Tunnel contractors still lift steel arch segments with loaders while people stand beneath them. We want to offer a self-propelled rig that sets steel arches in tunnels.

1. Volume is 40 rigs a year, at a works cost of no more than EUR 480,000 each.
2. An arch comes as two legs and a crown, each up to 1,500 kg. All three must be held in place together while the joints are bolted.
3. The arches are H-beams with flanges 100 to 250 mm wide and 8 to 14 mm thick.
4. Cover tunnel profiles up to 16 m wide and 11 m high at the crown from the middle of the tunnel.
5. Lift two people with tools, 400 kg in all, to the crown. Their guard rail must be 1.1 m high.
6. Rock that stands in the arch's way must be trimmed from the same machine.
7. Each leg needs at least 200 mm of fine height adjustment once it is in position.
8. On the road it may be 3.0 m wide, 3.8 m high and 32 t. It must reach 12 km/h on the level and climb 1 in 5.
9. At the face it works from the site's 380 V, 50 Hz supply with a 55 kW drive, engine off. The outlet may be 80 m away.
10. If power fails, nothing may drop, and the people must be able to come down.
11. Expect water, grit and falling stones. The driver needs cover overhead. Sliding parts that wear must be replaceable on site.
12. We are a plate fabricator: we cut, fold and weld, and buy in hydraulics and driveline. There is no money for dies or casting patterns, and large-part machining hours are scarce.

## Design

**What the arch asks for**

Three segments held at once means three lifting points of 14.7 kN each. The worst case is the middle one: crown segment and people at full reach. The crown seat is then 11.5 m from the boom's foot and the people about 10.5 m. That gives 14.7 × 11.5 + 4 × 10.5 = 211 kN m. With the machine's own weight and the tool arm swung out, I estimate 408 kN m at the turret, still to be tested.

**Three booms on a 3 m wide carrier**

| Choice | Alternative | Why it loses |
|---|---|---|
| Three booms; the centre one carries basket, crown clamp and breaker | A fourth boom for the people | Four 730 mm slew rings abreast take 2.92 m before their worms, and add a boom's cost |
| Two-stage telescope, 2 × 2,550 mm | One stage of 5,100 mm | With 0.94 m of overlap it needs sections of over 6 m; the outer one is now 3.7 m |
| Four jacks, the front pair 0.92 m ahead of the axle | Standing on the tyres | At rest the front tyres already bear an estimated 10.1 t of their 11 t each; one crown segment 11.3 m ahead of the axle adds 1.5 × 14.5 / 3.2 = 6.8 t to the pair |
| Worm slew drives | Hinge post with cylinders | Hinges 0.5 m apart would each take 408 / 0.5 = 816 kN |

The side turrets stand 1,470 mm apart. That leaves 740 mm between their rings, too little for a third ring and its worm. The centre turret therefore stands 700 mm further forward and 170 mm lower. All three share the same turret and boom sections, which saves jigs and cost.

**Boom sections with room for chains**

The boxes are 300 × 410, 250 × 350 and 200 × 300 mm, all with 10 mm walls. The inner two are bought hollow sections. A 300 × 400 tube would leave 15 mm under the middle section, and the draw-in chain is 15 mm high. At 410 mm the gap is 20 mm, so the outer box is two folded channels, welded at mid-height where bending stress is least.

At full reach the middle section is held over 940 mm. With 235 kN m at the outer mouth, it sees 235 / 1.12 = 210 N/mm² in S700MC, before its welded corner liners are counted. The lower mouth pad bears about 8 N/mm².

One cylinder moves the middle section, and leaf chains move the inner one in step. The pair that draws it out breaks at 462 kN and sees 76 kN at a stall.

**What each axis needs and gets**

Pressure is 250 bar, but 160 bar for extending the telescope. Where marked "load", the payload alone is counted.

| Axis | Needed | Available |
|---|---|---|
| Slew, rig within 1° of level | 408 × sin 1° = 7 kN m | 34 kN m |
| Lift, level | 408 kN m | 636 kN × 0.81 m = 515 kN m |
| Lift, at 55° | about 260 kN m, as the head stays level | 333 kN m |
| Telescope out | about 108 kN | 152 kN |
| Wrist pitch, column upright (load) | 14.7 × 1.96 = 29 kN m | 52 kN m at the worst end |
| Wrist yaw, 5° off upright (load) | 1.2 kN m | 7 kN m at the weaker end |
| Fine lift (load) | 14.7 kN | 78 kN |
| Gripper swing (load) | 14.7 × 0.58 = 8.5 kN m | 22 kN m |
| Basket levelling, boom level | about 55 kN m | 93 kN m |
| Basket levelling, boom fully down | about 55 kN m | 66 kN m |
| Tool arm, fully forward (load) | 14.7 × 1.38 = 20 kN m | 27 kN m |
| Breaker tilt, laid forward, tool arm upright (load) | 14.7 × 0.155 = 2.3 kN m | 7.5 kN m |
| Breaker tilt, laid forward, tool arm fully forward (load) | 14.7 × 0.43 = 6.3 kN m | 7.5 kN m |
| Head swing, within 1° of level | 1 kN m | 16 kN m |

Pins come in three sizes: 80, 60 and 40 mm. The lift pin in double shear sees 636,000 / (2 × 5,027) = 63 N/mm².

The worst turret bolt is near 181 kN. An M20 has a proof load of 203 kN, which leaves too little, so the bolts are M24: 203 × 353 / 245 = 292 kN. The turret's web stops short of them to let a socket on.

**Gripping a leg and setting it**

Each side boom ends in a wrist, an upright column and a swinging beam with two clamps. Hook and fixed jaw both lean over the flange and wedge it onto its seat. The column turns through 180° by cylinder, rocker and link. A slew drive would turn it more evenly, but would be the fifth and sixth on the rig, and the cost aim rules that out. A square mast inside the column gives 260 mm of fine lift.

**Crown, people and breaker on one head**

With the breaker laid forward, the back of its cradle becomes the crown's seat, 0.52 m above the basket rail. Its clamp may move only when the breaker is at least 60° forward. With the breaker upright it lies in a sheet-steel well, out of the people's reach.

**Pieces for a plate shop**

| Pieces | Material | Process and what it asks |
|---|---|---|
| Chassis, turrets, heads, wrists | S355 | Mostly laser- or flame-cut flat plate, welded; slew seats, hubs and pin bores are machined afterwards |
| Outer boom channels, straps | S700MC | Laser-cut and folded; open shapes. The mill must warrant the channels' 15 mm inside bends |
| Inner boom tubes, columns, gripper beams | Hollow section: S700MC for the boom tubes, S355 for the rest | Sawn and drilled in jigs |
| Hood, cabinet, canopy roof, tank shells | S235 | Laser-cut and folded |
| Counterweights | S235 | Flame-cut slabs |
| Gripper hooks | Wear steel 450 HB | Flame-cut and bored |
| Pins | 42CrMo4 | Turned, hardened and ground; a slot takes the keeper |
| Chain wheels | 42CrMo4 | Turned |
| Bushes | Phosphor bronze | Turned and pressed in |
| Wear pads | PA6 | Milled or turned, on shims |

At 40 a year no die or pattern would pay. Whether the shop has the machining hours for frame, turrets and booms isn't shown; they must be added up before release.

**Driving in, then plugging in**

A 96 kW diesel drives both axles. Wheel torque is 2,400 × 3.9 × 6 = 56 kN m, so the pull is 56 / 0.56 = 100 kN. A 1 in 5 ramp takes 55 kN plus rolling resistance.

At the face a 55 kW motor delivers 120 l/min at 250 bar, which is 50 kW of oil power. Its cable comes off a 100 m reel. Axles, slew drives, cylinders, valves and electrical units are bought; the 24 V distribution board is our own.

Each boom has five oil lines and a cable loom. Along the outer section the oil runs in clamped steel pipes, with the loom beside them; then all of them hang in two loops that follow the telescope. Holding valves and self-locking worms keep every working axis still without oil. A separate 24 V pump, with a hand pump on it, feeds the hand levers for lowering.

**Assembly and service**

1. Weld, machine and paint the frame and boom parts.
2. Fit axles, jacks, power units and driver's station.
3. Bolt on slew drives and turrets.
4. Nest the boom sections, smallest first, with cylinder and chains inside; shim the pads.
5. Pin on booms, wrists and centre head, then lay the hoses.

Mouth pads slide out with the sections nested. Tail pads need the section drawn out.

**Check against the brief**

- Cost: not costed; parts and hours must be priced against the EUR 480,000 before release. Shared turrets and booms, flat plate and the yaw linkage serve it.
- 1,500 kg a segment: met for one boom at a time. With the tool arm fully forward, a 63/36 cylinder would give the breaker tilt 4.6 kN m, too little to lift the crown's 6.3. It has an 80/45 cylinder: 4.6 × (80² − 45²) / (63² − 36²) = 7.5 kN m. Breaker, cradle and clamp add an estimated 0.5 to the 6.3. All three far out and low would tip the rig; a load-moment limiter stops short of that. Holding an arch in place needs less, and is met. With the arch 6.2 m ahead of the front axle, which the booms allow up to the 11 m crown, segments and people tip with (3 × 14.7 + 4) × 5.3 = 255 kN m about the front jacks, and the side booms' own shift adds an estimated 80. The rig's weight holds with (20.2 × 0.92 + 8.2 × 4.12) × 9.81 = 514 kN m.
- Flanges of 100 to 250 mm: the jaws are sized for them; grip to be tested.
- Profile: met. The crown seat reaches 12.4 m and the grippers spread over 18 m.
- People: the basket is rated for 400 kg, with a 1.1 m rail. Levelling is hardest with full load, tool arm out and boom fully down: there a 125 mm bore could hold but not lift. The cylinder has 140 mm: 53 × 140² / 125² = 66 kN m. The lugs at its rod eye are cut back to clear it when it is shut.
- Rock trimming: met by the breaker within about 6 m of the rig's centre line. Missed at the walls of a 16 m tunnel, unless the rig is moved over. The centre boom must slew beyond 20°; its clearance has to be worked out.
- Fine adjustment: met, 260 mm.
- Width: met, 2.65 m over the front and rear jacks, with the grippers folded back along straight booms.
- Height: met, 3.42 m with the booms lowered and the breaker laid forward.
- Mass: met. The specification is 26 t; my sum of the pieces is 28.4 t, to be weighed.
- Travel: 15 km/h and 1 in 5 by calculation; to be tested.
- Supply: met, 380 V and 55 kW with 100 m of cable.
- Power failure: provided for; lowering to be tested.
- Driver's cover: a 10 mm roof; impact to be tested.
- Water and grit: the cabinet has a door seal and cable glands, and the pads run on greased tracks. A trial with spray and grit must show whether they last.
- Wear parts: met at the mouths. Not shown for the tail pads: how to draw a section out on site has to be worked out.

Weak spots:

- The basket moves with the crown, so joints beyond arm's reach must wait until the crown rests on the legs. For those, holding all three segments while bolting is missed. The rig needs two catches, clamped to the legs' heads before lifting, that lock the crown before its clamp opens; their strength has to be worked out.
- Each front tyre carries an estimated 10.1 t against 11 t, which its maker must confirm.
- A gripper swung down more than 20° can touch its own boom in the last 10° of yaw. The controller blocks that corner, using both cylinders' stroke sensors.
- Pads add local bending to the boom walls. Strain gauges must show whether S700MC is enough there. At full reach some of the liners' plug welds lie right at the outer mouth's pads; their fatigue life has to be calculated before release, as the stronger steel doesn't help a weld there.

The model still lacks the catches and the wider slew. Next:

1. Work out the catches' strength and add them before release.
2. Work out the centre boom's clearance and widen its slew, also before release.
3. Before release too, add up cost and machining hours, calculate the plug welds' fatigue life, and work out how to draw a boom section out on site.

design.py (build123d, millimetres) builds the pieces and their assembly, and ends with product, the parts list, where each made piece names the folder of its shop programs. Its other words: bodies: what moves as one, the first standing still; joins: how the copies of a body hold; joints: a tree, each at 0 in the pose drawn; stops: copies that meet at the end of a range; loops: pins that close a linkage; couples: gears, screws, belts and cables; cables: drawn only; order: each copy with the way it comes from, and how far; show: about six seconds of the product at work; carries: the load of its use; yearly: how many are made in a year; spec: the ratings, loads, sizes and flows of such a product; drives: what moves each axis; tools: tool points with their payload. Part 1 of 7:

FILE: design.py
"""Three-boom rig that sets steel arches in tunnels: carrier, two gripper booms, and a centre boom with basket and breaker."""

import math
from collections import namedtuple
from contextlib import contextmanager

from build123d import *


# ---------------------------------------------------------------- sizes
# Screws, pins and bushes. Screws are of grade 10.9; those in tapped holes go in with locking compound, which also seals the ones over the tanks.
PITCH = {4: 0.7, 6: 1, 8: 1.25, 10: 1.5, 12: 1.75, 16: 2, 20: 2.5, 22: 2.5, 24: 3}  # ISO 261 coarse
CLEAR = {4: 4.3, 6: 6.6, 8: 9, 10: 11, 12: 13.5, 16: 17.5, 20: 22, 22: 24, 24: 26}  # ISO 273 medium, but fine for M4
HEXAGON = {6: (10, 4), 8: (13, 5.3), 10: (16, 6.4), 12: (18, 7.5), 16: (24, 10), 20: (30, 12.5), 24: (36, 15)}  # ISO 4017: across flats, head
NUT = {16: (24, 14.8), 20: (30, 18), 22: (34, 19.4), 24: (36, 21.5)}  # ISO 4032: across flats, height
WASHER = (12, 6.4, 1.6)  # ISO 7089, for M6
LARGE, MEDIUM, SMALL = 80, 60, 40  # the three pin sizes
PIN_PLAY, PIN_NOSE, PIN_LEAD, SLOT_PLAY, KEEPER_PLAY = 0.08, 8, 2, 0.5, 0.2  # beside a keeper, and under its edge
STACK_ROOM = 3  # a wrist's upright pins hang on their keepers alone: head or tail stays this far off the next plate, for the scatter of the plates between
PIN_HEAD, PIN_HEAD_H, PIN_RELIEF = 10, 12, 4  # PIN_HEAD: how far a head stands out
GREASE_THREAD, GREASE_PITCH, GREASE_CROSS = 14, 1.5, 4  # for nipples after DIN 71412
Keeper = namedtuple("Keeper", "length width t span thread screw slot")  # axle holders after DIN 15058: each stands in a slot of its pin, and keeps it from turning
KEEPER = {LARGE: Keeper(130, 40, 10, 90, 12, 25, 8), MEDIUM: Keeper(100, 30, 8, 70, 10, 20, 6), SMALL: Keeper(68, 20, 6, 48, 8, 16, 4)}
Bush = namedtuple("Bush", "seat flange length hub raw")  # raw: the bore of the tube that its hub is sawn from
BUSH = {LARGE: Bush(95, 115, 80, 130, 90), MEDIUM: Bush(70, 90, 60, 110, 66), SMALL: Bush(50, 62, 40, 76, 44)}
BUSH_FLANGE, BUSH_PRESS, SEAT_SPARE, THRUST, LEAD = 4.5, 0.1, 2, 5, 1  # THRUST: from a hub's end to the fork's cheek
LUG = {LARGE: 100, MEDIUM: 75, SMALL: 52}  # radius of a lug round each pin
Shoulder = namedtuple("Shoulder", "d length thread reach head high")  # ISO 7379 shoulder screws
EYE_SCREW = Shoulder(25, 80, 20, 27, 36, 16)
Sleeve = namedtuple("Sleeve", "bore seat length")  # graphite-plugged bronze bushes, for pivots that no grease gun reaches
SLEEVES = {"Sheave bush": Sleeve(MEDIUM, 75, 50), "Roller bush": Sleeve(SMALL, 50, 40), "Rocker bush": Sleeve(SMALL, 50, 25)}
DOWEL, DOWEL_IN, DOWEL_OUT, TIGHT = 16, 20, 12, 0.03  # ISO 8734 dowels; TIGHT: how much a dowel or a bought bush is over its seat
END_PLAY, FIT_UP, TUBE_FIT_UP = 0.3, 0.2, 3  # how much a cut-out is wider than the turned part, or the stock section, that is welded into it
EDGE_BREAK = 0.5  # every cut edge of sheet and plate is dressed by this much on both faces, straight after cutting; drawn square

# Carrier: x runs rearward from the front axle, y to the left as seen from the front
# The tyres are sized for the front axle's load on steered wheels
WHEELBASE, TYRE_D, TYRE_W, TYRE_INNER, RIM_D, RIM_W = 3200, 1120, 425, 835, 572, 330  # 425/65-22.5 tyres on 13.00 rims
AXLE_Z, HUB_FACE, WHEEL_DISC = TYRE_D / 2, 1010, 14
STUDS, STUD_CIRCLE, STUD, HUB_PILOT = 10, 335, 22, 280  # ISO 4107 wheel fixing
KINGPIN, STEER, STEER_ARM, STEER_Z, STEER_EYE, STEER_BASE = 780, 25, 220, -110, 720, 180
AXLE_FLANGE, SHAFT_BOLTS, CROWN_WHEEL, HUB_GEAR = 330, 130, 3.9, 6
BEVEL_D, BEVEL_FACE, BEVEL_BACK, CAGE_D, CAGE_W = 234, 37, 55, 140, 150  # each axle's crown wheel, 39 teeth of module 6, on its differential's cage
FRAME_FRONT, FRAME_REAR, FRAME_HALF, FRAME_T = -1070, 4500, 500, 40
FRAME_BOTTOM, FRAME_TOP, DECK_T, DECK_SPLIT, NOSE_Z = 400, 1005, 25, 1450, 860
DECK_Z = FRAME_TOP + DECK_T
AXLE_NOTCH, SEAT_Z, SEAT_T, AXLE_PAD_Y, AXLE_PAD_W = 280, 710, 30, 380, 110
AXLE_BOLTS = [(x, s * AXLE_PAD_Y + y) for s in (1, -1) for x in (-130, 130) for y in (-28, 28)]
ROCK, ROCK_X, ROCK_D, ROCK_W = 5, 220, 150, 100  # the rear axle rocks about its pinion, in two trunnion bearings
ROCK_BOLTS = [(x, y) for x in (-25, 25) for y in (-160, 160)]
BEAM, BEAM_WALL, BEAM_Z = 300, 16, 580
NOSE_X = FRAME_FRONT + BEAM
CLIPS, CLIP_D, CLIP_T, CLIP_BOLT, FRONT_BOLT = ((480, 785), (930, 695)), 50, 2, 38, (700, 675)
FRONT_T, FRONT_HALF, GABLE_Z, EAVE_Z, GABLE_W = 20, 1000, 955, 730, 90
JACK_Y, JACK_BOX, JACK_WALL, JACK_Z, JACK_TOP, JACK_BOLTS, JACK_PLATE = 1140, 180, 12, 430, 1050, 190, 25
JACK_X = (FRAME_FRONT + BEAM / 2, FRAME_REAR - BEAM / 2)
JACK_UP, JACK_DOWN, FOOT_D, FOOT_H, JACK_LAMPS = 290, 110, 315, 80, (830, 985)
GUARD_INNER, GUARD_OUTER, GUARD_T, GUARD_STAYS, GUARD_STAY = 560, 1180, 4, (-300, 300), (80, 80, 5)
GUARD = [(-720, 870), (-650, 1130), (-430, 1300), (430, 1300), (640, 1130)]
CENTRE_X, SIDE_X, SIDE_Y = 250, 950, 735  # the slew axes
CENTRE_SEAT, SIDE_SEAT, SEAT_PLATE, PEDESTAL_D, GUSSETS = 1200, 1370, 30, 570, 12
PEDESTAL_FOOT, SEAT_REAR = SEAT_Z + SEAT_T, 600  # the pedestal runs through the deck and stands on the axle's seat, which reaches back under it
HOSE_LANE, PEDESTAL_WAY, PEDESTAL_WAY_D = (350, 860), -45, 80  # y and z of the lines under the deck; where the centre boom's enter the pedestal
CROSS_WEBS, CROSS_HALF, CROSS_FOOT, CROSS_TIP = (740, 1160), 990, 660, 1230
Slew = namedtuple("Slew", "d high ring bore fixed_d fixed_h inner inner_count inner_thread outer outer_count thread grip worm")
SLEW = Slew(730, 132, 68, 340, 610, 126, 500, 20, 24, 670, 36, 24, 102, 120)
SWING = Slew(480, 70, 48, 160, 325, 45, 260, 12, 16, 430, 12, 16, 45, 68)
# A turret's ring has three rows of rollers: two of 76 rollers 20 x 20 on a circle of 585, over and under the turning ring's nose, and one at its tip.
RING_NOSE, RING_NOSE_Z, WORM_WHEEL = 550, (22, 104), 680
# Within the range of its axis, every screw of an inner circle comes under one of these holes in the plate over it: their size, and their angles to each side
KEY_HOLES = {SLEW: (42, (28, 81, 99, 153)), SWING: (30, (0, 60, 120, 180))}
SIDE_WORM = 15  # how far each side turret's worm is turned in from straight behind
WING_Z, WING_T, WING_OUTER, WING_WALLS, WALL_T = 1300, 15, 1200, (1470, 2540, 3860), 15
TANK_Z, TANK_T, TANK_Y, DRAIN, SUCTION = 560, 5, (530, 1170), (600, 573), (2400, 1070)
MANHOLE, MANHOLE_AT, MANHOLE_BOLTS, MANHOLE_T = 300, (850, 920), 340, 10  # for cleaning each tank
STEP, STEP_X, STEP_Z = (400, 90), 2000, (600, 950)  # up to the driver's station
FLOOR_X, FLOOR_HALF, FLOOR_T, FLOOR_BOLTS = (1540, 2680), 550, 12, (1000, 1050)
POST_X, POST_Y, POST, POST_WALL, ROOF_Z, ROOF_X, ROOF_HALF, ROOF_DROP, SHEET = 2500, 655, 100, 8, 3420, (1850, 2900), 800, 100, 3
REAR_LAMPS, REAR_LAMP, REAR_STALK = (2830, 460), (90, 50, 70), 100  # they hang under the roof
SCREEN_VENTS = (280, 390, 500)  # low in the guard screen, beside the console
CONSOLE_X, CONSOLE_HALF, CONSOLE_H, RAIL_D, RAIL_HALF, RAIL_H = (1600, 1920), 330, 720, 42, 490, 1290
HOOD_X, HOOD_Y, HOOD_H, HOOD_LIP, HOOD_BOLTS = (2700, 4480), (-560, 1050), 650, 50, (2800, 3590, 4380)
HATCH, HATCH_AT, HATCH_SCREWS, CLINCH_HOLE = (1240, 800), (3560, 0), (1000, 850), 8.75  # over filters, dipstick and radiator cap
RADIATOR, VENT, VENT_PITCH = (150, 700, 720), 10, 14  # deep, wide, high; the hood's slots keep a finger out
CABINET_X, CABINET_Y, CABINET_W, CABINET_D, CABINET_H, CABINET_LIP, CABINET_T = 2730, -650, 680, 380, 920, 50, 6
CABINET_GLAND, BOARD_AT, SPACER, DOOR_SEAL = (250, 80), (340, 150), 15, 2
EARTH_STUDS, DOOR_EARTH, FRAME_EARTH = [(70, 70), (110, 70), (150, 70)], (70, 160), (2685, -1010)  # one wire to a screw
BOARD, BOARD_R, BOARD_INLET, BOARD_STUDS, BOARD_WAYS = (250, 100, 2.4), 3, 88, 20, [-98 + 28 * k for k in range(8)]
GROMMETS = {"Supply gland": (60, CABINET_T), "End gland": (60, CABINET_T), "Floor gland": (162, CABINET_T + WING_T), "Wing grommet": (56, WING_T)}  # hole and wall
GROMMET_LIP, FLOOR_GLAND, DOOR_HINGE, DOOR_HINGES = 5, 115, (16, 60), (160, 760)  # FLOOR_GLAND: from the cabinet's back, inboard of the tyre
GLAND_LIP, GLAND_GRIP = 2.5, 0.5  # GLAND_GRIP: how much a gland's waist is over its hole
GLAND_WAYS = {name: set() for name in GROMMETS}  # where each cable passes a gland, which grips and seals it
BOARD_SCREWS = [(x, y) for x in (-117.5, -56, 56, 117.5) for y in (-42.5, 42.5)]
REEL_X, REEL_Y, REEL_D, REEL_AXIS, REEL_GLAND = 3970, -880, 880, 500, (3600, -1150)
REAR_T, WEIGHT_T, WEIGHTS, WEIGHT_BOLTS, WEIGHT_STUD, WEIGHT_Z = 30, 100, 3, (1200, 400), 360, 820
VALVES_X, WEB_WAY, HOOD_WAY, WING_GLAND = 1320, (700, 1125), (880, 130), (2660, -620)
GEARBOX_X, ENGINE_X, GEARBOX_ENDS = 2175, 3275, 315

# Turret and boom: x runs along the link, y to its hose side, z up
TURRET_PLATE, TURRET_T, TURRET_WEB, TURRET_FRONT, TURRET_REAR, TURRET_WEB_H, TURRET_BACK_H, PIVOT_H = 40, 40, 510, 110, -200, 690, 600, 900
BACK_X, BACK_HALF, BACK_WING, BACK_WAY = -280, 115, 36, (100, 110)  # the back follows the bolt circle, and shares the cheeks' uplift among nine bolts
TURRET_LUG, TURRET_TOE, BOOM_VALVES_Z, BOOM_BANK = 70, 285, 380, (224, 328)  # toe and web leave room for a socket on the ring's bolts
LIFT_BASE, LIFT_EYE, LIFT_GAP, LIFT_LUG, PIVOT_DROP = (230, 120), (1780, -290), 100, 85, 110
BOOM_WALL, BOOM_R, PAD_GAP, PLATE = 10, 25, 15, 20
OUTER, MIDDLE, INNER = (300, 410), (250, 350), (200, 300)  # wide, high
CHAIN_GAP = (OUTER[1] - MIDDLE[1]) / 2 - BOOM_WALL  # over and under the middle section; the chains that draw in run in the lower one
OUTER_X, MIDDLE_X, INNER_X = (90, 3500), (200, 4050), (330, 4430)  # tails
ROOT_X, ROOT_T, ROOT_LOW, TAIL_T = -200, 50, -120, 25  # the outer section's upper half runs on behind the pivot
LINER, LINER_LENGTH, LINER_PLUGS, PLUG_D = (70, 110), 1700, (200, 650, 1100, 1550), 20  # doubles the middle section's lower corners
STROKE, STRAP, SEAM_X, SEAM_W = 2550, 150, (330, 3080), 70
CROWN_X, CROWN_LEG = 2250, 75  # the strap over the middle section's tail at full reach
# At full reach the middle section is held over 940 and the inner over 965. With 235 kN m at the centre boom's mouth no pad bears more than 8 N/mm2.
PADS = {"Bearing": (210, 180), "Sole": (156, 180), "Mouth": (160, 120), "Column": (100, 70)}  # across, along; of oil-filled cast nylon, on greased tracks
SHIM = 3  # under every pad, chosen from 0.5 to 6 at assembly to suit the tubes as rolled, and again as the pad wears
PAD_R, PAD_BACK = 8, 105
PAD_FRAME_T, PAD_FRAME_SIDE, PAD_FRAME_END, PAD_PLAY = 10, 20, 10, 0.6  # each pad lies in the window of a steel frame
STRAP_SCREWS = [(-50, -35), (50, -35), (0, 0), (-50, 35), (50, 35)]  # across, along: they close the holes through which a pad is jacked off its shim
COLLAR, COLLAR_SCREWS = (60, 70), (-100, 0, 100)  # how much wider and higher a collar is than its tube
PUCKS, PUCK_SPIGOT, PUCK_BACK, PUCK_PLAY = {"Tail": 80, "Keel": 80, "Nose": 60}, 40, 75, 0.2  # round pads
PAD_T = {kind: (CHAIN_GAP if kind in ("Bearing", "Keel") else PAD_GAP) - SHIM - END_PLAY for kind in (*PADS, *PUCKS)}
TELE_Z, TELE_FLANGE, TELE_PORTS, FORK_T = 10, 120, 48, 12
TELE_PIN, TELE_HEAD, TELE_HEAD_X = 60, (110, 72), (8, 120, 180)  # the rod's ball-jointed eye and its valve block, from the root plate
NOSE_GUIDE_X, TELE_RELIEF = 3310, 16  # four pads guide the barrel's nose in the inner section; N/mm2 at which its port relief opens on the way out
# Leaf chains after ISO 4347 move the inner section, and take half the cylinder's force. Two LH2044 (2 x 231 kN) draw it out and hold it, with 54 kN in work and
# 76 kN at a stall; two LH1088 (2 x 133 kN) draw it in, with 44 kN in work and 71 kN at a stall.
# Each wheel's tread is over five pitches across, and the tube round it keeps the chains on.
Chain = namedtuple("Chain", "name high lane y thread tread flange")
OUT_CHAIN, IN_CHAIN = Chain("LH2044", 30, 50, 26.5, 24, 186, 216), Chain("LH1088", 15, 48, 72, 16, 80, 100)
SHEAVE_X, SHEAVE_W, ROLLER, ROLLER_W, WHEEL_PLAY = 3150, 110, (122, -137.5), 204, 2
ANCHOR_T, ANCHOR_TOP, ANCHOR_BOLTS = 30, -48, [(s * y, z) for s in (1, -1) for y, z in ((78, -122), (48, -133))]
CHAIN_ENDS = {"Out chain anchor": (OUT_CHAIN, 50, 100), "In chain anchor": (IN_CHAIN, 45, 28), "In chain adjuster": (IN_CHAIN, 65, 105)}  # clevis and stud lengths
ADJUSTER_X, ADJUSTER_DROP, ADJUSTER_NECK, ADJUSTER_LUG = 3200, 28, 45, (40, 50)  # the lug: along its stud, and across
ADJUSTER_TILT, SHOE_R, SHOE_TAIL = 12, 250, 75  # each chain bends over a shoe in the floor's slot, and runs on in line with its adjuster
WIRE_DRUM, WIRE_Z, WIRE_EARS, WIRE_EAR, WIRE_HOLE = (260, 50), -365, {"side": 4015, "centre": 4360}, 18, 16
SADDLE_D, SADDLE_BORE, SADDLE_W, SADDLES = 114, 104, 190, ((3150, -60), (3740, 20))
SENSOR_X, BOOM_LAMP, PIPES_START, PIPES_X, PIPE_PITCH, PIPES, PIPE_D, CLAMP_LIFT = 850, (2720, 160), 480, 2720, 45, 5, 20, 28
SIDE_CLAMPS, SIDE_CLAMP_Z, SIDE_PITCH, COUPLING, SOCKET = (700, 1900), 105, 22, 56, 12
HEAD_PIN, HEAD_X, HEAD_NOSE, HEAD_VALVE = (4620, -60), 4200, 90, (4315, 50)
TRUNNION, TRUNNION_BOSS, TRUNNION_REACH = (4130, -390), (160, 30), 30
HEEL_X, HEEL_Z, HEEL_R = 4080, (-110, -220), 20  # a side head's cheek runs back along the tube over its trunnion, under the way of the flank pads
PITCH_EYE, EYE_FORK, EYE_LUG_T, EYE_GAP = (222, -200), 80, 40, 50

# Side wrist, from the pitch pin
WRIST_HALF, WRIST_BOTTOM, WRIST_TOP, WRIST_BACK, WRIST_NOTCH, WRIST_NOSE_Z = 145, -40, 130, 130, 860, 35
YAW_X, YAW_HUB, LINKAGE_Z, YAW_BASE, YAW_COVER_Z = 1000, (30, 430), 230, (50, 130), 310
# Over the whole half turn the yaw cylinder keeps a lever of 50 or more, and rocker, link and crank stay clear of their dead centres.
ROCKER_X, ROCKER, YAW_LINK, CRANK, CRANK_ANGLE, SHORT_HUB, ROCKER_T = 800, 300, 310, 140, 45, 92, 25
ROCKER_HUB, ROCKER_POST = YAW_COVER_Z - WRIST_TOP - PLATE - 2 * THRUST, (675, -100)
COLUMN_X, COLUMN, COLUMN_Z, BAND, BAND_H, YAW_EAR_T = 290, 220, (25, 470), 240, 90, 40
EAR_HOLLOW = (105, 130, 60)  # centre and radius of the yaw ear's waist, past which the crank's pin goes in
COLLAR_FLANGE, COLUMN_RIB, COLUMN_RIBS, BAND_SCREWS = 15, 20, 100, 80
GUIDE, GUIDE_TOP = 190, 660  # the column's core tube; a neck of the same bore stands on it, and rises to the mast's head
NECK_T, MAST_T = 15, 12  # the walls of neck and mast, whose open ends bear the pads
NECK, NECK_Z = GUIDE + 2 * (NECK_T - BOOM_WALL), COLUMN_Z[1] + BOOM_WALL
MAST, MAST_TUBE, MAST_Z, MAST_HEAD, MAST_PIN, FINE = 170, 140, (30, 800), 680, 745, (0, 260)  # MAST: between the head's cheeks
COLUMN_PAD_Z, COLUMN_SCREW_Z, FINE_BOLTS, FINE_FLANGE, FINE_PORTS = 612, 415, 84, 110, 80  # fully raised, the mast is still guided over 277
SWING_PIN, SWING_BASE, SWING_EYE = (340, 870), (225, 595), (930, 25)
ARM, ARM_WALL, ARM_X, ARM_Z = (220, 100), 8, (-90, 1090), 145
CROSS, CROSS_FRONT, CROSS_REAR, INNER_CROSS, CAP_T = 100, 290, -270, 160, 6
HOOK_Y, HOOK_T, HOOK_TAIL, HOOK_HUB, HOOK_SWING, JAW_BASE = 215, 40, (25, -112), 66, (-55, 30), (-225, -112)
JAW_SEAT, JAW_LUG_T = 85, HOOK_T + 2 * THRUST
CLEVIS_PLAY = 2  # on each side of a lug or hook in a jaw cylinder's fork: both are left as rolled, up to 2 over size
# Both jaws lean over the arch's flange, 100 to 250 wide and 8 to 14 thick, and wedge it down on the seat. Open, they are 275 apart.
# The bill is short: on the narrowest flange its nose stays 18 off the arch's web
HOOK_BILL = [(45, 165, 25), (20, 200, 18), (-26, 200, 10), (-36, 175), (12, 135), (5, 95)]
JAW_THROAT = [(190, JAW_SEAT), (30, JAW_SEAT), (30, JAW_SEAT + 6), (70, JAW_SEAT + 26), (70, 150), (-5, 120, 30)]

# Centre head, from the levelling pin
LEVEL_BASE, LEVEL_EYE = (4530, -400), (700, 150)
KNUCKLE_HALF, KNUCKLE_X, KNUCKLE_TOP, KNUCKLE_CHIN, KNUCKLE_BELLY, KNUCKLE_T, SWING_X = 280, (0, 550), 318, 195, (130, 70), 12, 270
DECK_PLATE, KNUCKLE_RIB = 25, 115  # a rib backs each of the levelling cylinder's lugs for this length
KNUCKLE_CHEEK = 40  # the cheeks alone carry the lugs' pull past the belly's slot
CARRIER_Z = KNUCKLE_TOP + DECK_PLATE + SWING.high + PLATE
CARRIER_GAP, CARRIER_T, BASKET_Z, BASKET_BOLTS, BASKET_THREAD = 266, 30, 575, (560, 1280), 24
TOOL_PIN, TOOL_BASE, TOOL_HEEL = (1600, 743), (900, 470), (125, -240)
TOOL_GAP, TOOL_T, TOOL_FACE, TILT_PIN, TILT_BASE, TILT_LEVER = 136, 12, 100, (40, 1080), (0, 400), (-115, -96)
REST_SEAT, REST_W, REST_LIP, REST_T = 400, 260, 60, 60  # for flanges to 250
CROWN_PIN, CROWN_BASE, CROWN_GAP = (-240, 70), (-128, 520), 32  # the clamp on the cradle's back
BREAKER_W, BREAKER_D, BREAKER_Z, BREAKER_TIP, BREAKER_BOLTS = 106, 140, (70, 930), 1400, [(x, z) for x in (-45, 45) for z in (200, 620)]
BASKET_X, BASKET_HALF, BASKET_T, BASKET_TUBE, BASKET_RAILS, BASKET_H, BASKET_GATE, TOE_H = (110, 1395), 565, 6, 25, (250, 700), 1100, 200, 90
BASKET_FRONT_CUT, BASKET_REAR_CUT, RAIL_BEND = (200, 160), (170, 250), 75
CLAMP_GUARD, CLAMP_GUARD_H, CLAMP_GUARD_T = (1040, 100), 1550, 2  # the crown clamp swings back into this well, out of the men's reach
SIDE_POST, GATE_HINGE, GATE_OFF, GATE_OPEN, HARNESS_EYE = 820, (20, 10, 37), 13.5, 97.5, (240, 280)  # a side gate, 430 clear

SIDE_SLEW, CENTRE_SLEW, LIFT, WRIST_PITCH, LEVEL, YAW, GRIPPER_SWING = (-7, 46), (-20, 20), (-20, 55), (-86, 20), (-55, 20), (-90, 90), (0, 70)
HEAD_SWING, TOOL_PITCH, TILT = (-26, 26), (-5, 60), (0, 90)
Pose = namedtuple("Pose", "hand slew lift pitch yaw swing jaws")
POSES = {"left": Pose(1, 17.3, 9, 4, 2, 51, (4, -2)), "right": Pose(-1, 24.2, 9.2, 0, -8, 32, (1, -4)), "centre": Pose(-1, 3.5, 30, -30, 0, 0, ())}

# Bought units stand on a foot with screws: their spacing in x and y, the thread, the foot's thickness, the screw's length
Foot = namedtuple("Foot", "x y thread t screw")
FEET = {"Diesel engine": Foot(700, 800, 20, 40, 60), "Gearbox": Foot(400, 800, 20, 40, 60), "Radiator": Foot(220, 760, 12, 10, 25),
        "Motor pump": Foot(420, 470, 12, 10, 25), "Oil cooler": Foot(220, 360, 12, 10, 25), "Return filter": Foot(170, 170, 12, 10, 25),
        "Carrier valves": Foot(360, 200, 12, 10, 25), "Battery": Foot(580, 400, 12, 10, 25), "Fuel filler": Foot(120, 120, 12, 10, 25),
        "Reel stand": Foot(600, 460, 12, 10, 25), "Seat": Foot(380, 380, 12, 13, 25), "Steering unit": Foot(130, 130, 8, 6, 16),
        "Display": Foot(0, 170, 6, 6, 12), "Stop button": Foot(0, 100, 6, 6, 12), "Soft starter": Foot(0, 320, 6, 6, 12),
        "Main switchgear": Foot(0, 320, 6, 6, 12), "Controller": Foot(0, 230, 6, 6, 12), "Power supply": Foot(0, 230, 6, 6, 12),
        "Safety relay": Foot(0, 150, 6, 6, 12), "Boom valves": Foot(160, 376, 12, 10, 25), "Head valves": Foot(170, 170, 8, 6, 16),
        "Boom module": Foot(120, 180, 8, 6, 16), "Length sensor": Foot(170, 360, 8, 6, 16), "Inclinometer": Foot(0, 80, 6, 6, 12),
        "Gripper valves": Foot(0, 170, 8, 6, 16), "Pipe clamp": Foot(0, 280, 8, 6, 16), "Side clamp": Foot(0, 122, 6, 6, 12), "Basket controls": Foot(0, 290, 6, 6, 12),
        "Post foot": Foot(150, 150, 12, 10, 25), "Suction pipe": Foot(110, 110, 12, 10, 25), "Brake accumulators": Foot(260, 120, 12, 10, 25),
        "Brake pedal": Foot(170, 70, 8, 6, 16), "Accelerator pedal": Foot(170, 70, 8, 6, 16), "Relay box": Foot(0, 150, 6, 6, 12),
        "Isolator handle": Foot(0, 100, 6, 6, 12), "Emergency pump": Foot(260, 100, 12, 10, 25)}  # all
LEFT_WING = {"Motor pump": (3600, 785), "Oil cooler": (4280, 790), "Return filter": (1680, 900), "Suction pipe": SUCTION, "Post foot": (POST_X, POST_Y),
             "Brake accumulators": (1680, 670), "Emergency pump": (1640, 1100)}
RIGHT_WING = {"Battery": (2030, -870), "Fuel filler": (1640, -830), "Reel stand": (REEL_X, REEL_Y), "Post foot": (POST_X, -POST_Y)}
REAR_DECK = {"Gearbox": (GEARBOX_X, 0), "Diesel engine": (ENGINE_X, 0), "Radiator": (4050, 0)}
ON_CONSOLE = {"Display": (1760, 205), "Stop button": (1800, -220), "Steering unit": (1800, 0)}
IN_CABINET = {"Main switchgear": (170, 690), "Soft starter": (500, 690), "Power supply": (100, 340), "Controller": (370, 380), "Safety relay": (570, 340),
              "Relay box": (570, 150)}  # along, up
PEDALS = {"Brake pedal": (1740, 140), "Accelerator pedal": (1740, 270)}  # in the footwell under the console, 650 ahead of the driver's hip
PEDAL_WAY, PEDAL_SLOT, CONSOLE_WAY = (1680, 420), (90, 44), (1780, 0)  # the brake valve's hoses run under the floor
SEAT_X, LAMP, LAMP_STUD, LAMP_OUT, WARNING_LAMP = 2350, (170, 125, 70), 10, 95, (520, 95)
LAMP_SCREWS, LAMP_FLOOR = (-62, 62), 10  # two M6 through each work lamp's bezel
CABINET_BOLTS = [(x, y) for x in (90, CABINET_W - 90) for y in (120, CABINET_D - 100)]  # along, out
DOOR_SCREWS = [(x, z) for x in (60, CABINET_W / 2, CABINET_W - 60) for z in (CABINET_LIP / 2, CABINET_H - CABINET_LIP / 2)]

X, Y, Z = Vector(1, 0, 0), Vector(0, 1, 0), Vector(0, 0, 1)
SIDES = (1, -1)


def polar(r, angle, about=(0, 0)):
    return about[0] + r * math.cos(math.radians(angle)), about[1] + r * math.sin(math.radians(angle))


def swung(point, angle, about=(0, 0)):
    """Where a point of a link lies when the link, hinged at about, has turned by angle."""
    return polar(math.hypot(*point), heading((0, 0), point) + angle, about)


def heading(a, b):
    return math.degrees(math.atan2(b[1] - a[1], b[0] - a[0]))


def circle(d, count, about=(0, 0), start=0):
    return [polar(d / 2, start + 360 * k / count, about) for k in range(count)]


def corners(x, y, about=(0, 0)):
    return sorted({(about[0] + a * x / 2, about[1] + b * y / 2) for a in SIDES for b in SIDES})


def rocker_tip(yaw):
    """The pin that rocker, link and yaw cylinder share."""
    pivot, crank = (ROCKER_X, 0), polar(CRANK, CRANK_ANGLE + yaw, (YAW_X, 0))
    span = math.dist(pivot, crank)
    return polar(ROCKER, heading(pivot, crank) + math.degrees(math.acos((ROCKER**2 + span**2 - YAW_LINK**2) / (2 * ROCKER * span))), pivot)


def on_cradle(point):
    """Where a point of a clamp, given from its hook's pin, lies on the breaker's cradle."""
    return CROWN_PIN[0] - point[1], CROWN_PIN[1] - point[0], *point[2:]


# Cylinders, for 250 bar. Their stroke ends are the stops of the axes; eyes are (pin, width).
# The lift cylinders are sized for full load at full reach
Ram = namedtuple("Ram", "bore outside rod closed stroke base eye")


def ram(bore, outside, rod, base, tips, base_eye, rod_eye):
    short, long = sorted(math.dist(base, tip) for tip in tips)
    return Ram(bore, outside, rod, math.floor(short), math.ceil(long) - math.floor(short), base_eye, rod_eye)


RAMS = {
    "Lift": ram(180, 205, 90, LIFT_BASE, [swung((LIFT_EYE[0], LIFT_EYE[1] + PIVOT_DROP), a, (0, PIVOT_H)) for a in LIFT], (LARGE, LIFT_GAP - 2),
                (LARGE, LIFT_GAP - 2)),
    "Pitch": ram(125, 145, 70, TRUNNION, [swung(PITCH_EYE, a, HEAD_PIN) for a in WRIST_PITCH], (MEDIUM, INNER[0] - 2), (MEDIUM, EYE_FORK - 2)),
    "Yaw": ram(100, 115, 50, YAW_BASE, [rocker_tip(a) for a in YAW], (SMALL, YAW_COVER_Z - WRIST_TOP - PLATE - 2), (SMALL, EYE_GAP - 2)),
    "Swing": ram(70, 85, 40, SWING_BASE, [swung(SWING_EYE, -a, SWING_PIN) for a in GRIPPER_SWING], (SMALL, MAST - 2), (SMALL, MAST - 2)),
    "Jaw": ram(50, 60, 28, JAW_BASE, [swung(HOOK_TAIL, a, (HOOK_Y, 0)) for a in HOOK_SWING], (EYE_SCREW.d, EYE_SCREW.length), (EYE_SCREW.d, EYE_SCREW.length)),
    "Crown": ram(50, 60, 28, CROWN_BASE, [on_cradle(swung(HOOK_TAIL, a)) for a in HOOK_SWING], (SMALL, BREAKER_W - 2), (SMALL, CROWN_GAP - 2)),
    "Level": ram(140, 160, 70, LEVEL_BASE, [swung(LEVEL_EYE, a, HEAD_PIN) for a in LEVEL], (MEDIUM, INNER[0] - 2), (MEDIUM, EYE_FORK - 2)),
    "Tool": ram(80, 95, 45, TOOL_BASE, [swung(TOOL_HEEL, -a, TOOL_PIN) for a in TOOL_PITCH], (SMALL, CARRIER_GAP - 2), (SMALL, TOOL_GAP - 2)),
    "Tilt": ram(80, 95, 45, TILT_BASE, [swung(TILT_LEVER, -a, TILT_PIN) for a in TILT], (SMALL, TOOL_GAP - 2), (SMALL, BREAKER_W - 2)),
    "Steering": ram(70, 85, 36, (STEER_ARM, STEER_BASE), [swung((STEER_ARM, STEER_EYE - KINGPIN), s * STEER, (0, KINGPIN)) for s in SIDES], (30, 40), (30, 40)),
}
Pin = namedtuple("Pin", "d grip")
FOOT_HUB, HEAD_HUB, MAST_HUB = OUTER[0] + 2 * PLATE, INNER[0] + 2 * PLATE, MAST + 2 * PLATE
PINS = {
    "Foot pin": Pin(LARGE, FOOT_HUB + 2 * (THRUST + TURRET_T)), "Lift base pin": Pin(LARGE, LIFT_GAP + 2 * SEAT_PLATE), "Lift rod pin": Pin(LARGE, FOOT_HUB),
    "Head pin": Pin(MEDIUM, 2 * WRIST_HALF), "Trunnion pin": Pin(MEDIUM, TRUNNION_BOSS[1] + PLATE + TRUNNION_REACH), "Eye pin": Pin(MEDIUM, EYE_FORK + 2 * EYE_LUG_T),
    "Yaw pin": Pin(MEDIUM, YAW_HUB[1] + THRUST + YAW_EAR_T), "Swing pin": Pin(MEDIUM, ARM[0] + 2 * PLATE), "Level pin": Pin(MEDIUM, HEAD_HUB),
    "Tool pin": Pin(MEDIUM, CARRIER_GAP + 2 * CARRIER_T), "Roller pin": Pin(SMALL, ROLLER_W + WHEEL_PLAY + 2 * PLATE),
    "Sheave pin": Pin(MEDIUM, SHEAVE_W + WHEEL_PLAY + 2 * FORK_T), "Yaw base pin": Pin(SMALL, YAW_COVER_Z + PLATE - WRIST_TOP - STACK_ROOM),
    "Link pin": Pin(SMALL, SHORT_HUB + 2 * (THRUST + ROCKER_T)), "Mast pin": Pin(SMALL, MAST_HUB), "Tool base pin": Pin(SMALL, CARRIER_GAP + 2 * CARRIER_T),
    "Arm pin": Pin(SMALL, TOOL_GAP + 2 * TOOL_T), "Cradle pin": Pin(SMALL, BREAKER_W + 2 * TOOL_T),
    "Rocker pin": Pin(MEDIUM, YAW_COVER_Z - WRIST_BOTTOM + 2 * PLATE + STACK_ROOM), "Hook pin": Pin(SMALL, CROSS + 2 * THRUST + HOOK_T),
    "Crown pin": Pin(SMALL, BREAKER_W + 2 * TOOL_T), "Crown eye pin": Pin(SMALL, CROWN_GAP + 2 * PLATE), "Telescope pin": Pin(SMALL, EYE_GAP + 2 * TAIL_T),
    "Knuckle pin": Pin(MEDIUM, HEAD_HUB + 2 * (THRUST + KNUCKLE_CHEEK)),
}
HEADED = ("Rocker pin", "Hook pin")
# A pin that runs in bushes is greased between them: so far from the fork's face, or from under its head
GREASE_WAYS = {"Foot pin": 127, "Head pin": 95, "Yaw pin": 115, "Swing pin": 95, "Tool pin": 105, "Link pin": 76, "Arm pin": 80, "Rocker pin": 100 + STACK_ROOM,
               "Hook pin": 55, "Crown pin": 65, "Knuckle pin": 115}
HUBS = {"Foot hub": Pin(LARGE, FOOT_HUB), "Head hub": Pin(MEDIUM, HEAD_HUB), "Yaw hub": Pin(MEDIUM, YAW_HUB[1] - YAW_HUB[0]), "Swing hub": Pin(MEDIUM, MAST_HUB),
        "Tool hub": Pin(MEDIUM, CARRIER_GAP - 2 * THRUST), "Linkage hub": Pin(SMALL, SHORT_HUB), "Cradle hub": Pin(SMALL, TOOL_GAP - 2 * THRUST),
        "Rocker hub": Pin(MEDIUM, ROCKER_HUB), "Hook hub": Pin(SMALL, CROSS), "Crown hub": Pin(SMALL, BREAKER_W - 2 * THRUST)}
SIZE = {LARGE: "Large", MEDIUM: "Medium", SMALL: "Small"}


# ---------------------------------------------------------------- sketches and features that many pieces share
def outline(*nodes):
    """A closed outline, anticlockwise. (x, y) is a corner; (x, y, r) a round of radius r about that centre, hollow if r is negative."""
    nodes = [(*node, 0)[:3] for node in nodes]
    ways = [heading(a, b) - math.degrees(math.asin((b[2] - a[2]) / math.dist(a[:2], b[:2]))) for a, b in zip(nodes, nodes[1:] + nodes[:1])]
    with BuildSketch(mode=Mode.PRIVATE) as sketch:
        with BuildLine():
            for k, (x, y, r) in enumerate(nodes):
                ahead, came, goes = nodes[(k + 1) % len(nodes)], ways[k - 1], ways[k]
                if r:
                    turn = (goes - came) % 360 - (360 if r < 0 else 0)
                    ThreePointArc(*(polar(r, came + turn * part - 90, (x, y)) for part in (0, 0.5, 1)))
                Line(polar(r, goes - 90, (x, y)), polar(ahead[2], goes - 90, ahead))
        make_face()
    return sketch.sketch


def panel(x0, x1, y0, y1, r=0):
    return outline((x0 + r, y0 + r, r), (x1 - r, y0 + r, r), (x1 - r, y1 - r, r), (x0 + r, y1 - r, r))


def symmetric(*half):
    """An outline from its half on the +x side, listed upward."""
    return outline(*half, *[(-node[0], *node[1:]) for node in reversed(half) if node[0]])


def ring(d, bore=0):
    with BuildSketch(mode=Mode.PRIVATE) as sketch:
        Circle(d / 2)
        if bore:
            Circle(bore / 2, mode=Mode.SUBTRACT)
    return sketch.sketch


def hollow(w, h, wall):
    """A cold-formed hollow section after EN 10219: corners of twice the wall."""
    with BuildSketch(mode=Mode.PRIVATE) as sketch:
        RectangleRounded(w, h, 2 * wall)
        RectangleRounded(w - 2 * wall, h - 2 * wall, wall, mode=Mode.SUBTRACT)
    return sketch.sketch


Fold = namedtuple("Fold", "path t r length")  # a folded sheet: the corners of one face, with the metal to their left; inside radius


def folded(fold):
    path, t, r = fold[:3]
    ways = [heading(a, b) for a, b in zip(path, path[1:])]
    face, back = [path[0]], [polar(t, ways[0] + 90, path[0])]
    for corner, came, goes in zip(path[1:], ways, ways[1:]):
        turn = (goes - came + 180) % 360 - 180
        radius = r + t if turn > 0 else -r
        centre = polar(radius / math.cos(math.radians(turn / 2)), came + turn / 2 + 90, corner)
        face.append((*centre, radius))
        back.append((*centre, t - radius))
    return outline(*face, path[-1], polar(t, ways[-1] + 90, path[-1]), *reversed(back))


def holes(d, *spots):
    with Locations(*spots):
        Hole(d / 2)


def window(sketch):
    extrude(sketch, amount=200, both=True, mode=Mode.SUBTRACT)


def slots(length, width, spots, angle=0):
    with BuildSketch(mode=Mode.PRIVATE) as sketch:
        with Locations(*spots):
            SlotOverall(length, width, rotation=angle)
    window(sketch.sketch)


def block(x, y, z, mode=Mode.ADD):
    with Locations((x[0], y[0], z[0])):
        Box(x[1] - x[0], y[1] - y[0], z[1] - z[0], align=Align.MIN, mode=mode)


def across(width):
    return -width / 2, width / 2


def round_bar(d, way, length, *starts, mode=Mode.ADD):
    with Locations(*[Plane(start, z_dir=way) for start in starts]):
        Cylinder(d / 2, length, align=(Align.CENTER, Align.CENTER, Align.MIN), mode=mode)


def drill(d, way, depth, *mouths):
    round_bar(d, way, depth, *mouths, mode=Mode.SUBTRACT)


def blind_threads(d, way, depth, *mouths):
    """The tap drill goes three pitches past the thread."""
    drill(d, way, depth, *mouths)
    drill(d - PITCH[d], way, depth + 3 * PITCH[d], *mouths)


def keeper_offset(d):
    return d / 2 - KEEPER[d].slot + KEEPER_PLAY + KEEPER[d].width / 2


def keeper_screws(d, at, toward):
    return [swung((keeper_offset(d), s * KEEPER[d].span / 2), toward, at) for s in SIDES]


def pin_bore(d, *spots):
    """Reamed H8 for a pin, with a lead-in at both mouths."""
    holes(d, *spots)
    chamfer([rim for rim in edges(Select.LAST).filter_by(GeomType.CIRCLE) if math.isclose(rim.radius, d / 2)], LEAD)


def pin_seat(d, at, toward=90):
    """A pin's bore, with the two tapped holes of its keeper."""
    pin_bore(d, at)
    holes(KEEPER[d].thread, *keeper_screws(d, at, toward))


def drive_dowels(size, ring=False, angle=90, about=(0, 0)):
    """The two dowels that locate a slew drive's housing on its seat, or what it turns on its ring."""
    if ring and size is SLEW:  # each between two bolts
        return [polar(size.outer / 2, 90 + s * (90 - 180 / size.outer_count)) for s in SIDES]
    return circle(size.outer - 60 if ring else (size.bore + size.inner) / 2 - 10, 2, about, angle)


def inner_screws(size, about=(0, 0), turn=0):
    """The screws that hold a slew drive's fixed ring on its seat."""
    return circle(size.inner, size.inner_count, about, turn + 180 / size.inner_count)


def key_holes(size, about=(0, 0)):
    return [polar(size.inner / 2, angle, about) for angle in sorted({s * angle % 360 for angle in KEY_HOLES[size][1] for s in SIDES})]


def foot_screws(unit, at=(0, 0)):
    return corners(FEET[unit].x, FEET[unit].y, at)


def seats(units):
    """The tapped holes that bought units stand on."""
    for unit, at in units.items():
        holes(FEET[unit].thread, *foot_screws(unit, at))


def foot(unit, width=0):
    size = FEET[unit]
    block(across(width or size.x + 3 * size.thread), across(size.y + 3 * size.thread), (0, size.t))
    holes(CLEAR[size.thread], *foot_screws(unit))


def turned(*profile):
    """A half section, (radius, z), to revolve about Z."""
    return Plane.XZ * outline(*profile)


# ---------------------------------------------------------------- pins, keepers, hubs and bushes
def pin_profile(name):
    """The half section of a pin; z = 0 is the face of the fork that carries the keeper."""
    d, grip = PINS[name]
    r, nose = (d - PIN_PLAY) / 2, KEEPER[d].t + SLOT_PLAY + PIN_NOSE
    if name in HEADED:
        tail = [(0, -grip - PIN_HEAD_H), (d / 2 + PIN_HEAD, -grip - PIN_HEAD_H), (d / 2 + PIN_HEAD, -grip),
                (r - 0.5, -grip), (r - 0.5, PIN_RELIEF - grip), (r, PIN_RELIEF - grip)]
    else:
        tail = [(0, -grip), (r - PIN_LEAD, -grip), (r, PIN_LEAD - grip)]
    return tail + [(r, nose - PIN_LEAD), (r - PIN_LEAD, nose), (0, nose)]


def keeper_slot(name):
    """The y of the floor of a pin's slot, and the z of its two walls."""
    d = PINS[name].d
    return d / 2 - KEEPER[d].slot, -SLOT_PLAY, KEEPER[d].t + SLOT_PLAY


def grease_way(name):
    """The z of a pin's nipple and of its cross hole, which opens toward the keeper."""
    profile, depth = pin_profile(name), GREASE_WAYS[name]
    return (profile[0][1], depth - PINS[name].grip) if name in HEADED else (profile[-1][1], -depth)


def make_pin(name):
    floor, *walls = keeper_slot(name)
    with BuildPart() as pin:
        revolve(turned(*pin_profile(name)), Axis.Z)
        window(Plane.YZ * panel(floor, PINS[name].d, *walls, SLOT_PLAY))
        if name in GREASE_WAYS:
            mouth, cross = grease_way(name)
            way = Z if name in HEADED else -Z
            drill(GREASE_THREAD, way, GREASE_THREAD, (0, 0, mouth))
            drill(GREASE_THREAD - GREASE_PITCH, way, abs(cross - mouth) + GREASE_CROSS, (0, 0, mouth))
            drill(GREASE_CROSS, Y, PINS[name].d, (0, 0, cross))
    return pin.part


def make_keeper(d):
    size = KEEPER[d]
    with BuildPart() as keeper:
        extrude(panel(*across(size.width), *across(size.length), 3), size.t / 2, both=True)
        holes(CLEAR[size.thread], *corners(0, size.span))
    return keeper.part


def hub_size(name):
    return BUSH[SMALL]._replace(hub=HOOK_HUB) if name == "Hook hub" else BUSH[HUBS[name].d]


def make_hub(name):
    size, length = hub_size(name), HUBS[name].grip
    with BuildPart() as hub:
        extrude(ring(size.hub, size.raw), length / 2, both=True)
        for s in SIDES:
            drill(size.seat, Z * -s, size.length + SEAT_SPARE, Z * (s * length / 2))
        chamfer([face.inner_wires()[0].edge() for face in hub.faces().sort_by(Axis.Z)[::len(hub.faces()) - 1]], LEAD)
    return hub.part


def bush_profile(d):
    """The bore is turned over size by as much as it closes when the bush is pressed in."""
    size = BUSH[d]
    r, seat, flange = (d + BUSH_PRESS) / 2, (size.seat + BUSH_PRESS) / 2, size.flange / 2
    return [(r + LEAD, -size.length), (seat - LEAD, -size.length), (seat, LEAD - size.length), (seat, 0), (flange, 0), (flange, BUSH_FLANGE),
            (r + LEAD, BUSH_FLANGE), (r, BUSH_FLANGE - LEAD), (r, LEAD - size.length)]


def make_bush(d):
    with BuildPart() as bush:
        revolve(turned(*bush_profile(d)), Axis.Z)
    return bush.part


def make_sleeve(name):
    size = SLEEVES[name]
    with BuildPart() as bush:
        extrude(ring(size.seat + TIGHT, size.bore + TIGHT), -size.length)
        chamfer(bush.edges().filter_by(GeomType.CIRCLE), LEAD / 2)
    return bush.part


def make_dowel():
    with BuildPart() as dowel:
        round_bar(DOWEL + TIGHT, Z, DOWEL_IN + DOWEL_OUT, (0, 0, -DOWEL_IN))
        chamfer(dowel.edges().filter_by(GeomType.CIRCLE), LEAD)
    return dowel.part


# ---------------------------------------------------------------- carrier frame
def make_frame_side():
    notch = lambda x: [(x - AXLE_NOTCH, FRAME_BOTTOM), (x - AXLE_NOTCH, SEAT_Z + SEAT_T), (x + AXLE_NOTCH, SEAT_Z + SEAT_T), (x + AXLE_NOTCH, FRAME_BOTTOM)]
    ledge = BEAM_Z + BEAM / 2
    with BuildPart() as side:
        extrude(outline((FRAME_FRONT, ledge), (NOSE_X, ledge), (NOSE_X, FRAME_BOTTOM), *notch(0), *notch(WHEELBASE), (FRAME_REAR - BEAM, FRAME_BOTTOM),
                        (FRAME_REAR - BEAM, ledge), (FRAME_REAR, ledge), (FRAME_REAR, FRAME_TOP), (NOSE_X, FRAME_TOP), (FRAME_FRONT, NOSE_Z - PLATE)),
                FRAME_T / 2, both=True)
    return side.part


def make_frame_flange():  # it tapers where the front tyre turns in
    half = [(AXLE_NOTCH, -60), (AXLE_NOTCH + TYRE_D / 2, -120), (WHEELBASE - AXLE_NOTCH - 20, -100, 20)]
    with BuildPart() as flange:
        extrude(outline(*half, *[(x, -y, *r) for x, y, *r in reversed(half)]), DECK_T / 2, both=True)
    return flange.part


def make_bulkhead():
    inside, arch = FRAME_HALF - FRAME_T, 160
    with BuildPart() as wall:
        extrude(symmetric((arch - 100, 620, -100), (arch, FRAME_BOTTOM), (inside, FRAME_BOTTOM), (inside, FRAME_TOP)), DECK_T / 2, both=True)
        holes(150, *corners(2 * HOSE_LANE[0], 0, (0, HOSE_LANE[1])))  # hose ways
    return wall.part


def make_axle_seat():
    half = [(-AXLE_NOTCH, -FRAME_HALF), (AXLE_NOTCH, -FRAME_HALF), (AXLE_NOTCH, FRAME_T - FRAME_HALF), (SEAT_REAR, FRAME_T - FRAME_HALF)]
    with BuildPart() as seat:
        extrude(outline(*half, *[(x, -y) for x, y in reversed(half)]), SEAT_T / 2, both=True)
        holes(100, (CENTRE_X, 0))  # drains the pedestal
        holes(20, *AXLE_BOLTS)
        pin_bore(DOWEL, *corners(0, 2 * AXLE_PAD_Y))
    return seat.part


def make_trunnion_seat():
    with BuildPart() as seat:
        extrude(panel(*across(2 * AXLE_NOTCH), *across(2 * FRAME_HALF)), SEAT_T / 2, both=True)
        holes(20, *[(s * ROCK_X + x, y) for s in SIDES for x, y in ROCK_BOLTS])
        pin_bore(DOWEL, *corners(2 * ROCK_X, 0))
    return seat.part


def make_front_deck():
    with BuildPart() as deck:
        extrude(panel(NOSE_X, DECK_SPLIT, *across(2 * FRAME_HALF)), DECK_T / 2, both=True)
        holes(PEDESTAL_D + FIT_UP, (CENTRE_X, 0))  # dressed to suit the tube as delivered
        holes(SLEW.bore, (SIDE_X, 0))  # hose way
        holes(FEET["Carrier valves"].thread, *[(VALVES_X + y, x) for x, y in foot_screws("Carrier valves")])
    return deck.part


def make_rear_deck():
    with BuildPart() as deck:
        extrude(panel(DECK_SPLIT, FRAME_REAR, *across(2 * FRAME_HALF)), DECK_T / 2, both=True)
        window(panel(1600, 3850, *across(680), 60))
        seats(REAR_DECK)
    return deck.part


NOSE = ((FRAME_FRONT, NOSE_Z - PLATE), (NOSE_X, FRAME_TOP))


def make_nose_plate():
    with BuildPart() as nose:
        extrude(panel(PLATE, math.dist(*NOSE), *across(2 * FRAME_HALF)), PLATE / 2, both=True)
    return nose.part

def make_front_plate():
    with BuildPart() as plate:
        extrude(symmetric((560, FRAME_BOTTOM), (FRONT_HALF - 45, 375, 35), (FRONT_HALF, EAVE_Z), (0, GABLE_Z)), FRONT_T / 2, both=True)
        holes(110, *corners(200, 0, (0, 785)))  # for the jacks' hoses
        window(outline((30, 445), (175, 445), (165, 500), (30, 525)))
        window(outline((-175, 445), (-30, 445), (-30, 525), (-165, 500)))
        slots(70, 24, corners(840, 0, (0, 445)))
        holes(16, *corners(2 * FRONT_BOLT[0], 0, (0, FRONT_BOLT[1])))  # spare mounting points, plugged by bolts
        holes(8, *[(s * y, z - CLIP_BOLT) for s in SIDES for y, z in CLIPS])
    return plate.part


GABLE = ((0, GABLE_Z), (FRONT_HALF, EAVE_Z))


def make_gable_strip():
    with BuildPart() as strip:
        extrude(panel(0, math.dist(*GABLE), *across(GABLE_W)), WALL_T / 2, both=True)
    return strip.part


def make_tow_lug():
    with BuildPart() as lug:
        extrude(outline((-110, 0), (0, -75, 55), (110, 0)), FRAME_T / 2, both=True)
        holes(45, (0, -70))
    return lug.part


def make_outrigger_beam():
    with BuildPart() as beam:
        extrude(hollow(BEAM, BEAM, BEAM_WALL), JACK_Y - JACK_BOX / 2 - WALL_T, both=True)
    return beam.part


def make_beam_end():
    with BuildPart() as end:
        extrude(panel(*across(BEAM), *across(BEAM), 10), WALL_T / 2, both=True)
        holes(40, (120, 0))  # vent
    return end.part


def make_jack_housing():
    with BuildPart() as housing:
        extrude(hollow(JACK_BOX, JACK_BOX, JACK_WALL), JACK_TOP - JACK_Z)
        drill(6, -Y, JACK_WALL, *[(x, JACK_BOX / 2, z - JACK_Z) for z in JACK_LAMPS for x in LAMP_SCREWS])
    return housing.part


def make_jack_flange():
    with BuildPart() as flange:
        extrude(panel(*across(JACK_BOLTS + 60), *across(JACK_BOLTS + 60), 20), JACK_PLATE / 2, both=True)
        holes(134, (0, 0))
        holes(20, *corners(JACK_BOLTS, JACK_BOLTS))
    return flange.part


def make_jack_cap():
    with BuildPart() as cap:
        extrude(panel(*across(JACK_BOX + 20), -100, 185, 15), WALL_T / 2, both=True)
        holes(60, (0, 0))  # for the jack's hoses
    return cap.part


PEDESTAL_MOUTH, PEDESTAL_INWARD = (*polar(PEDESTAL_D / 2, PEDESTAL_WAY), HOSE_LANE[1] - PEDESTAL_FOOT), Vector(*polar(-1, PEDESTAL_WAY))


def make_pedestal():
    """Deck and axle seat take the centre boom's moment as a couple, each in its own plane, and pass it to the frame's sides."""
    with BuildPart() as tube:
        extrude(ring(PEDESTAL_D, PEDESTAL_D - 2 * PLATE), CENTRE_SEAT - SEAT_PLATE - PEDESTAL_FOOT)
        drill(PEDESTAL_WAY_D, PEDESTAL_INWARD, 2 * PLATE, PEDESTAL_MOUTH)  # hose way
    return tube.part


def make_pedestal_flange():
    with BuildPart() as flange:
        extrude(ring(SLEW.d - 30, SLEW.bore), SEAT_PLATE / 2, both=True)
        holes(SLEW.inner_thread, *inner_screws(SLEW))
        pin_bore(DOWEL, *drive_dowels(SLEW))
    return flange.part


def make_pedestal_rib():
    high = CENTRE_SEAT - SEAT_PLATE - DECK_Z
    with BuildPart() as rib:
        extrude(outline((0, 0), (110, 0), (110, 20), (45, high), (0, high)), PLATE / 2, both=True)
    return rib.part


def make_cross_web():
    top = SIDE_SEAT - SEAT_PLATE
    with BuildPart() as web:
        extrude(symmetric((FRAME_HALF, DECK_Z), (FRAME_HALF, CROSS_FOOT), (FRAME_HALF + 60, CROSS_FOOT), (CROSS_HALF, CROSS_TIP), (CROSS_HALF, top)), DECK_T / 2, both=True)
        holes(120, *corners(2 * WEB_WAY[0], 0, (0, WEB_WAY[1])))  # hose ways
        holes(170, (0, 1145))
    return web.part


def make_cross_end():
    with BuildPart() as end:
        extrude(panel(CROSS_WEBS[0] + DECK_T / 2, CROSS_WEBS[1] - DECK_T / 2, CROSS_TIP, SIDE_SEAT - SEAT_PLATE), DECK_T / 2, both=True)
    return end.part


def make_cross_deck():
    r = SLEW.d / 2 - 25
    with BuildPart() as deck:
        extrude(outline((SIDE_X, -SIDE_Y, r), (SIDE_X, SIDE_Y, r), (CENTRE_X, 0, -440)), SEAT_PLATE / 2, both=True)
        for s in SIDES:
            holes(SLEW.bore, (SIDE_X, s * SIDE_Y))
            holes(SLEW.inner_thread, *inner_screws(SLEW, (SIDE_X, s * SIDE_Y), -s * SIDE_WORM))
            pin_bore(DOWEL, *drive_dowels(SLEW, angle=-s * SIDE_WORM, about=(SIDE_X, s * SIDE_Y)))
    return deck.part


FOLDS = {"Mudguard": Fold(GUARD, GUARD_T, 60, GUARD_OUTER - GUARD_INNER)}


def make_mudguard():
    with BuildPart() as guard:
        extrude(folded(FOLDS["Mudguard"]), GUARD_OUTER - GUARD_INNER)
    return guard.part


def make_guard_wall():
    with BuildPart() as wall:
        extrude(outline((GUARD[0][0] - 6, GUARD[0][1]), (GUARD[-1][0] + 6, GUARD[0][1]), *[(x + math.copysign(6, x), z + 5) for x, z in GUARD[:0:-1]]),
                GUARD_T / 2, both=True)
    return wall.part


def make_guard_skirt():
    with BuildPart() as skirt:
        extrude(outline((-726, 870), (-670, 870), (-610, 1100), (-410, 1220), (410, 1220), (620, 1100), *[(x + math.copysign(6, x), z + 5) for x, z in GUARD[:0:-1]]),
                GUARD_T / 2, both=True)
    return skirt.part


def make_guard_stay():
    with BuildPart() as stay:
        extrude(hollow(*GUARD_STAY), GUARD_INNER - GUARD_T - FRAME_HALF)
    return stay.part


def make_tank_wall(manhole=False):
    top = WING_Z - WING_T
    with BuildPart() as wall:
        extrude(outline((FRAME_HALF, TANK_Z - 20), (WING_OUTER - 50, TANK_Z + 20, 40), (WING_OUTER - 10, top), (FRAME_HALF, top)), WALL_T / 2, both=True)
        holes(16, DRAIN)  # level with the tank's floor
        if manhole:
            holes(MANHOLE, MANHOLE_AT)
            holes(10, *circle(MANHOLE_BOLTS, 8, MANHOLE_AT))
    return wall.part


def make_tank_baffle():  # parts return from suction
    inside, outside, floor, top = TANK_Y[0], TANK_Y[1] - TANK_T, TANK_Z + TANK_T, WING_Z - 200
    with BuildPart() as baffle:
        extrude(outline((inside, floor + 150), (inside + 150, floor), (outside - 40, floor), (outside, floor + 40), (outside, top), (inside, top)), TANK_T / 2, both=True)
    return baffle.part


def make_step():
    with BuildPart() as tread:
        extrude(panel(*across(STEP[0]), 0, STEP[1], 4), BOOM_WALL / 2, both=True)
        slots(50, 16, [(x, STEP[1] / 2) for x in range(-160, 161, 40)], 90)
    return tread.part
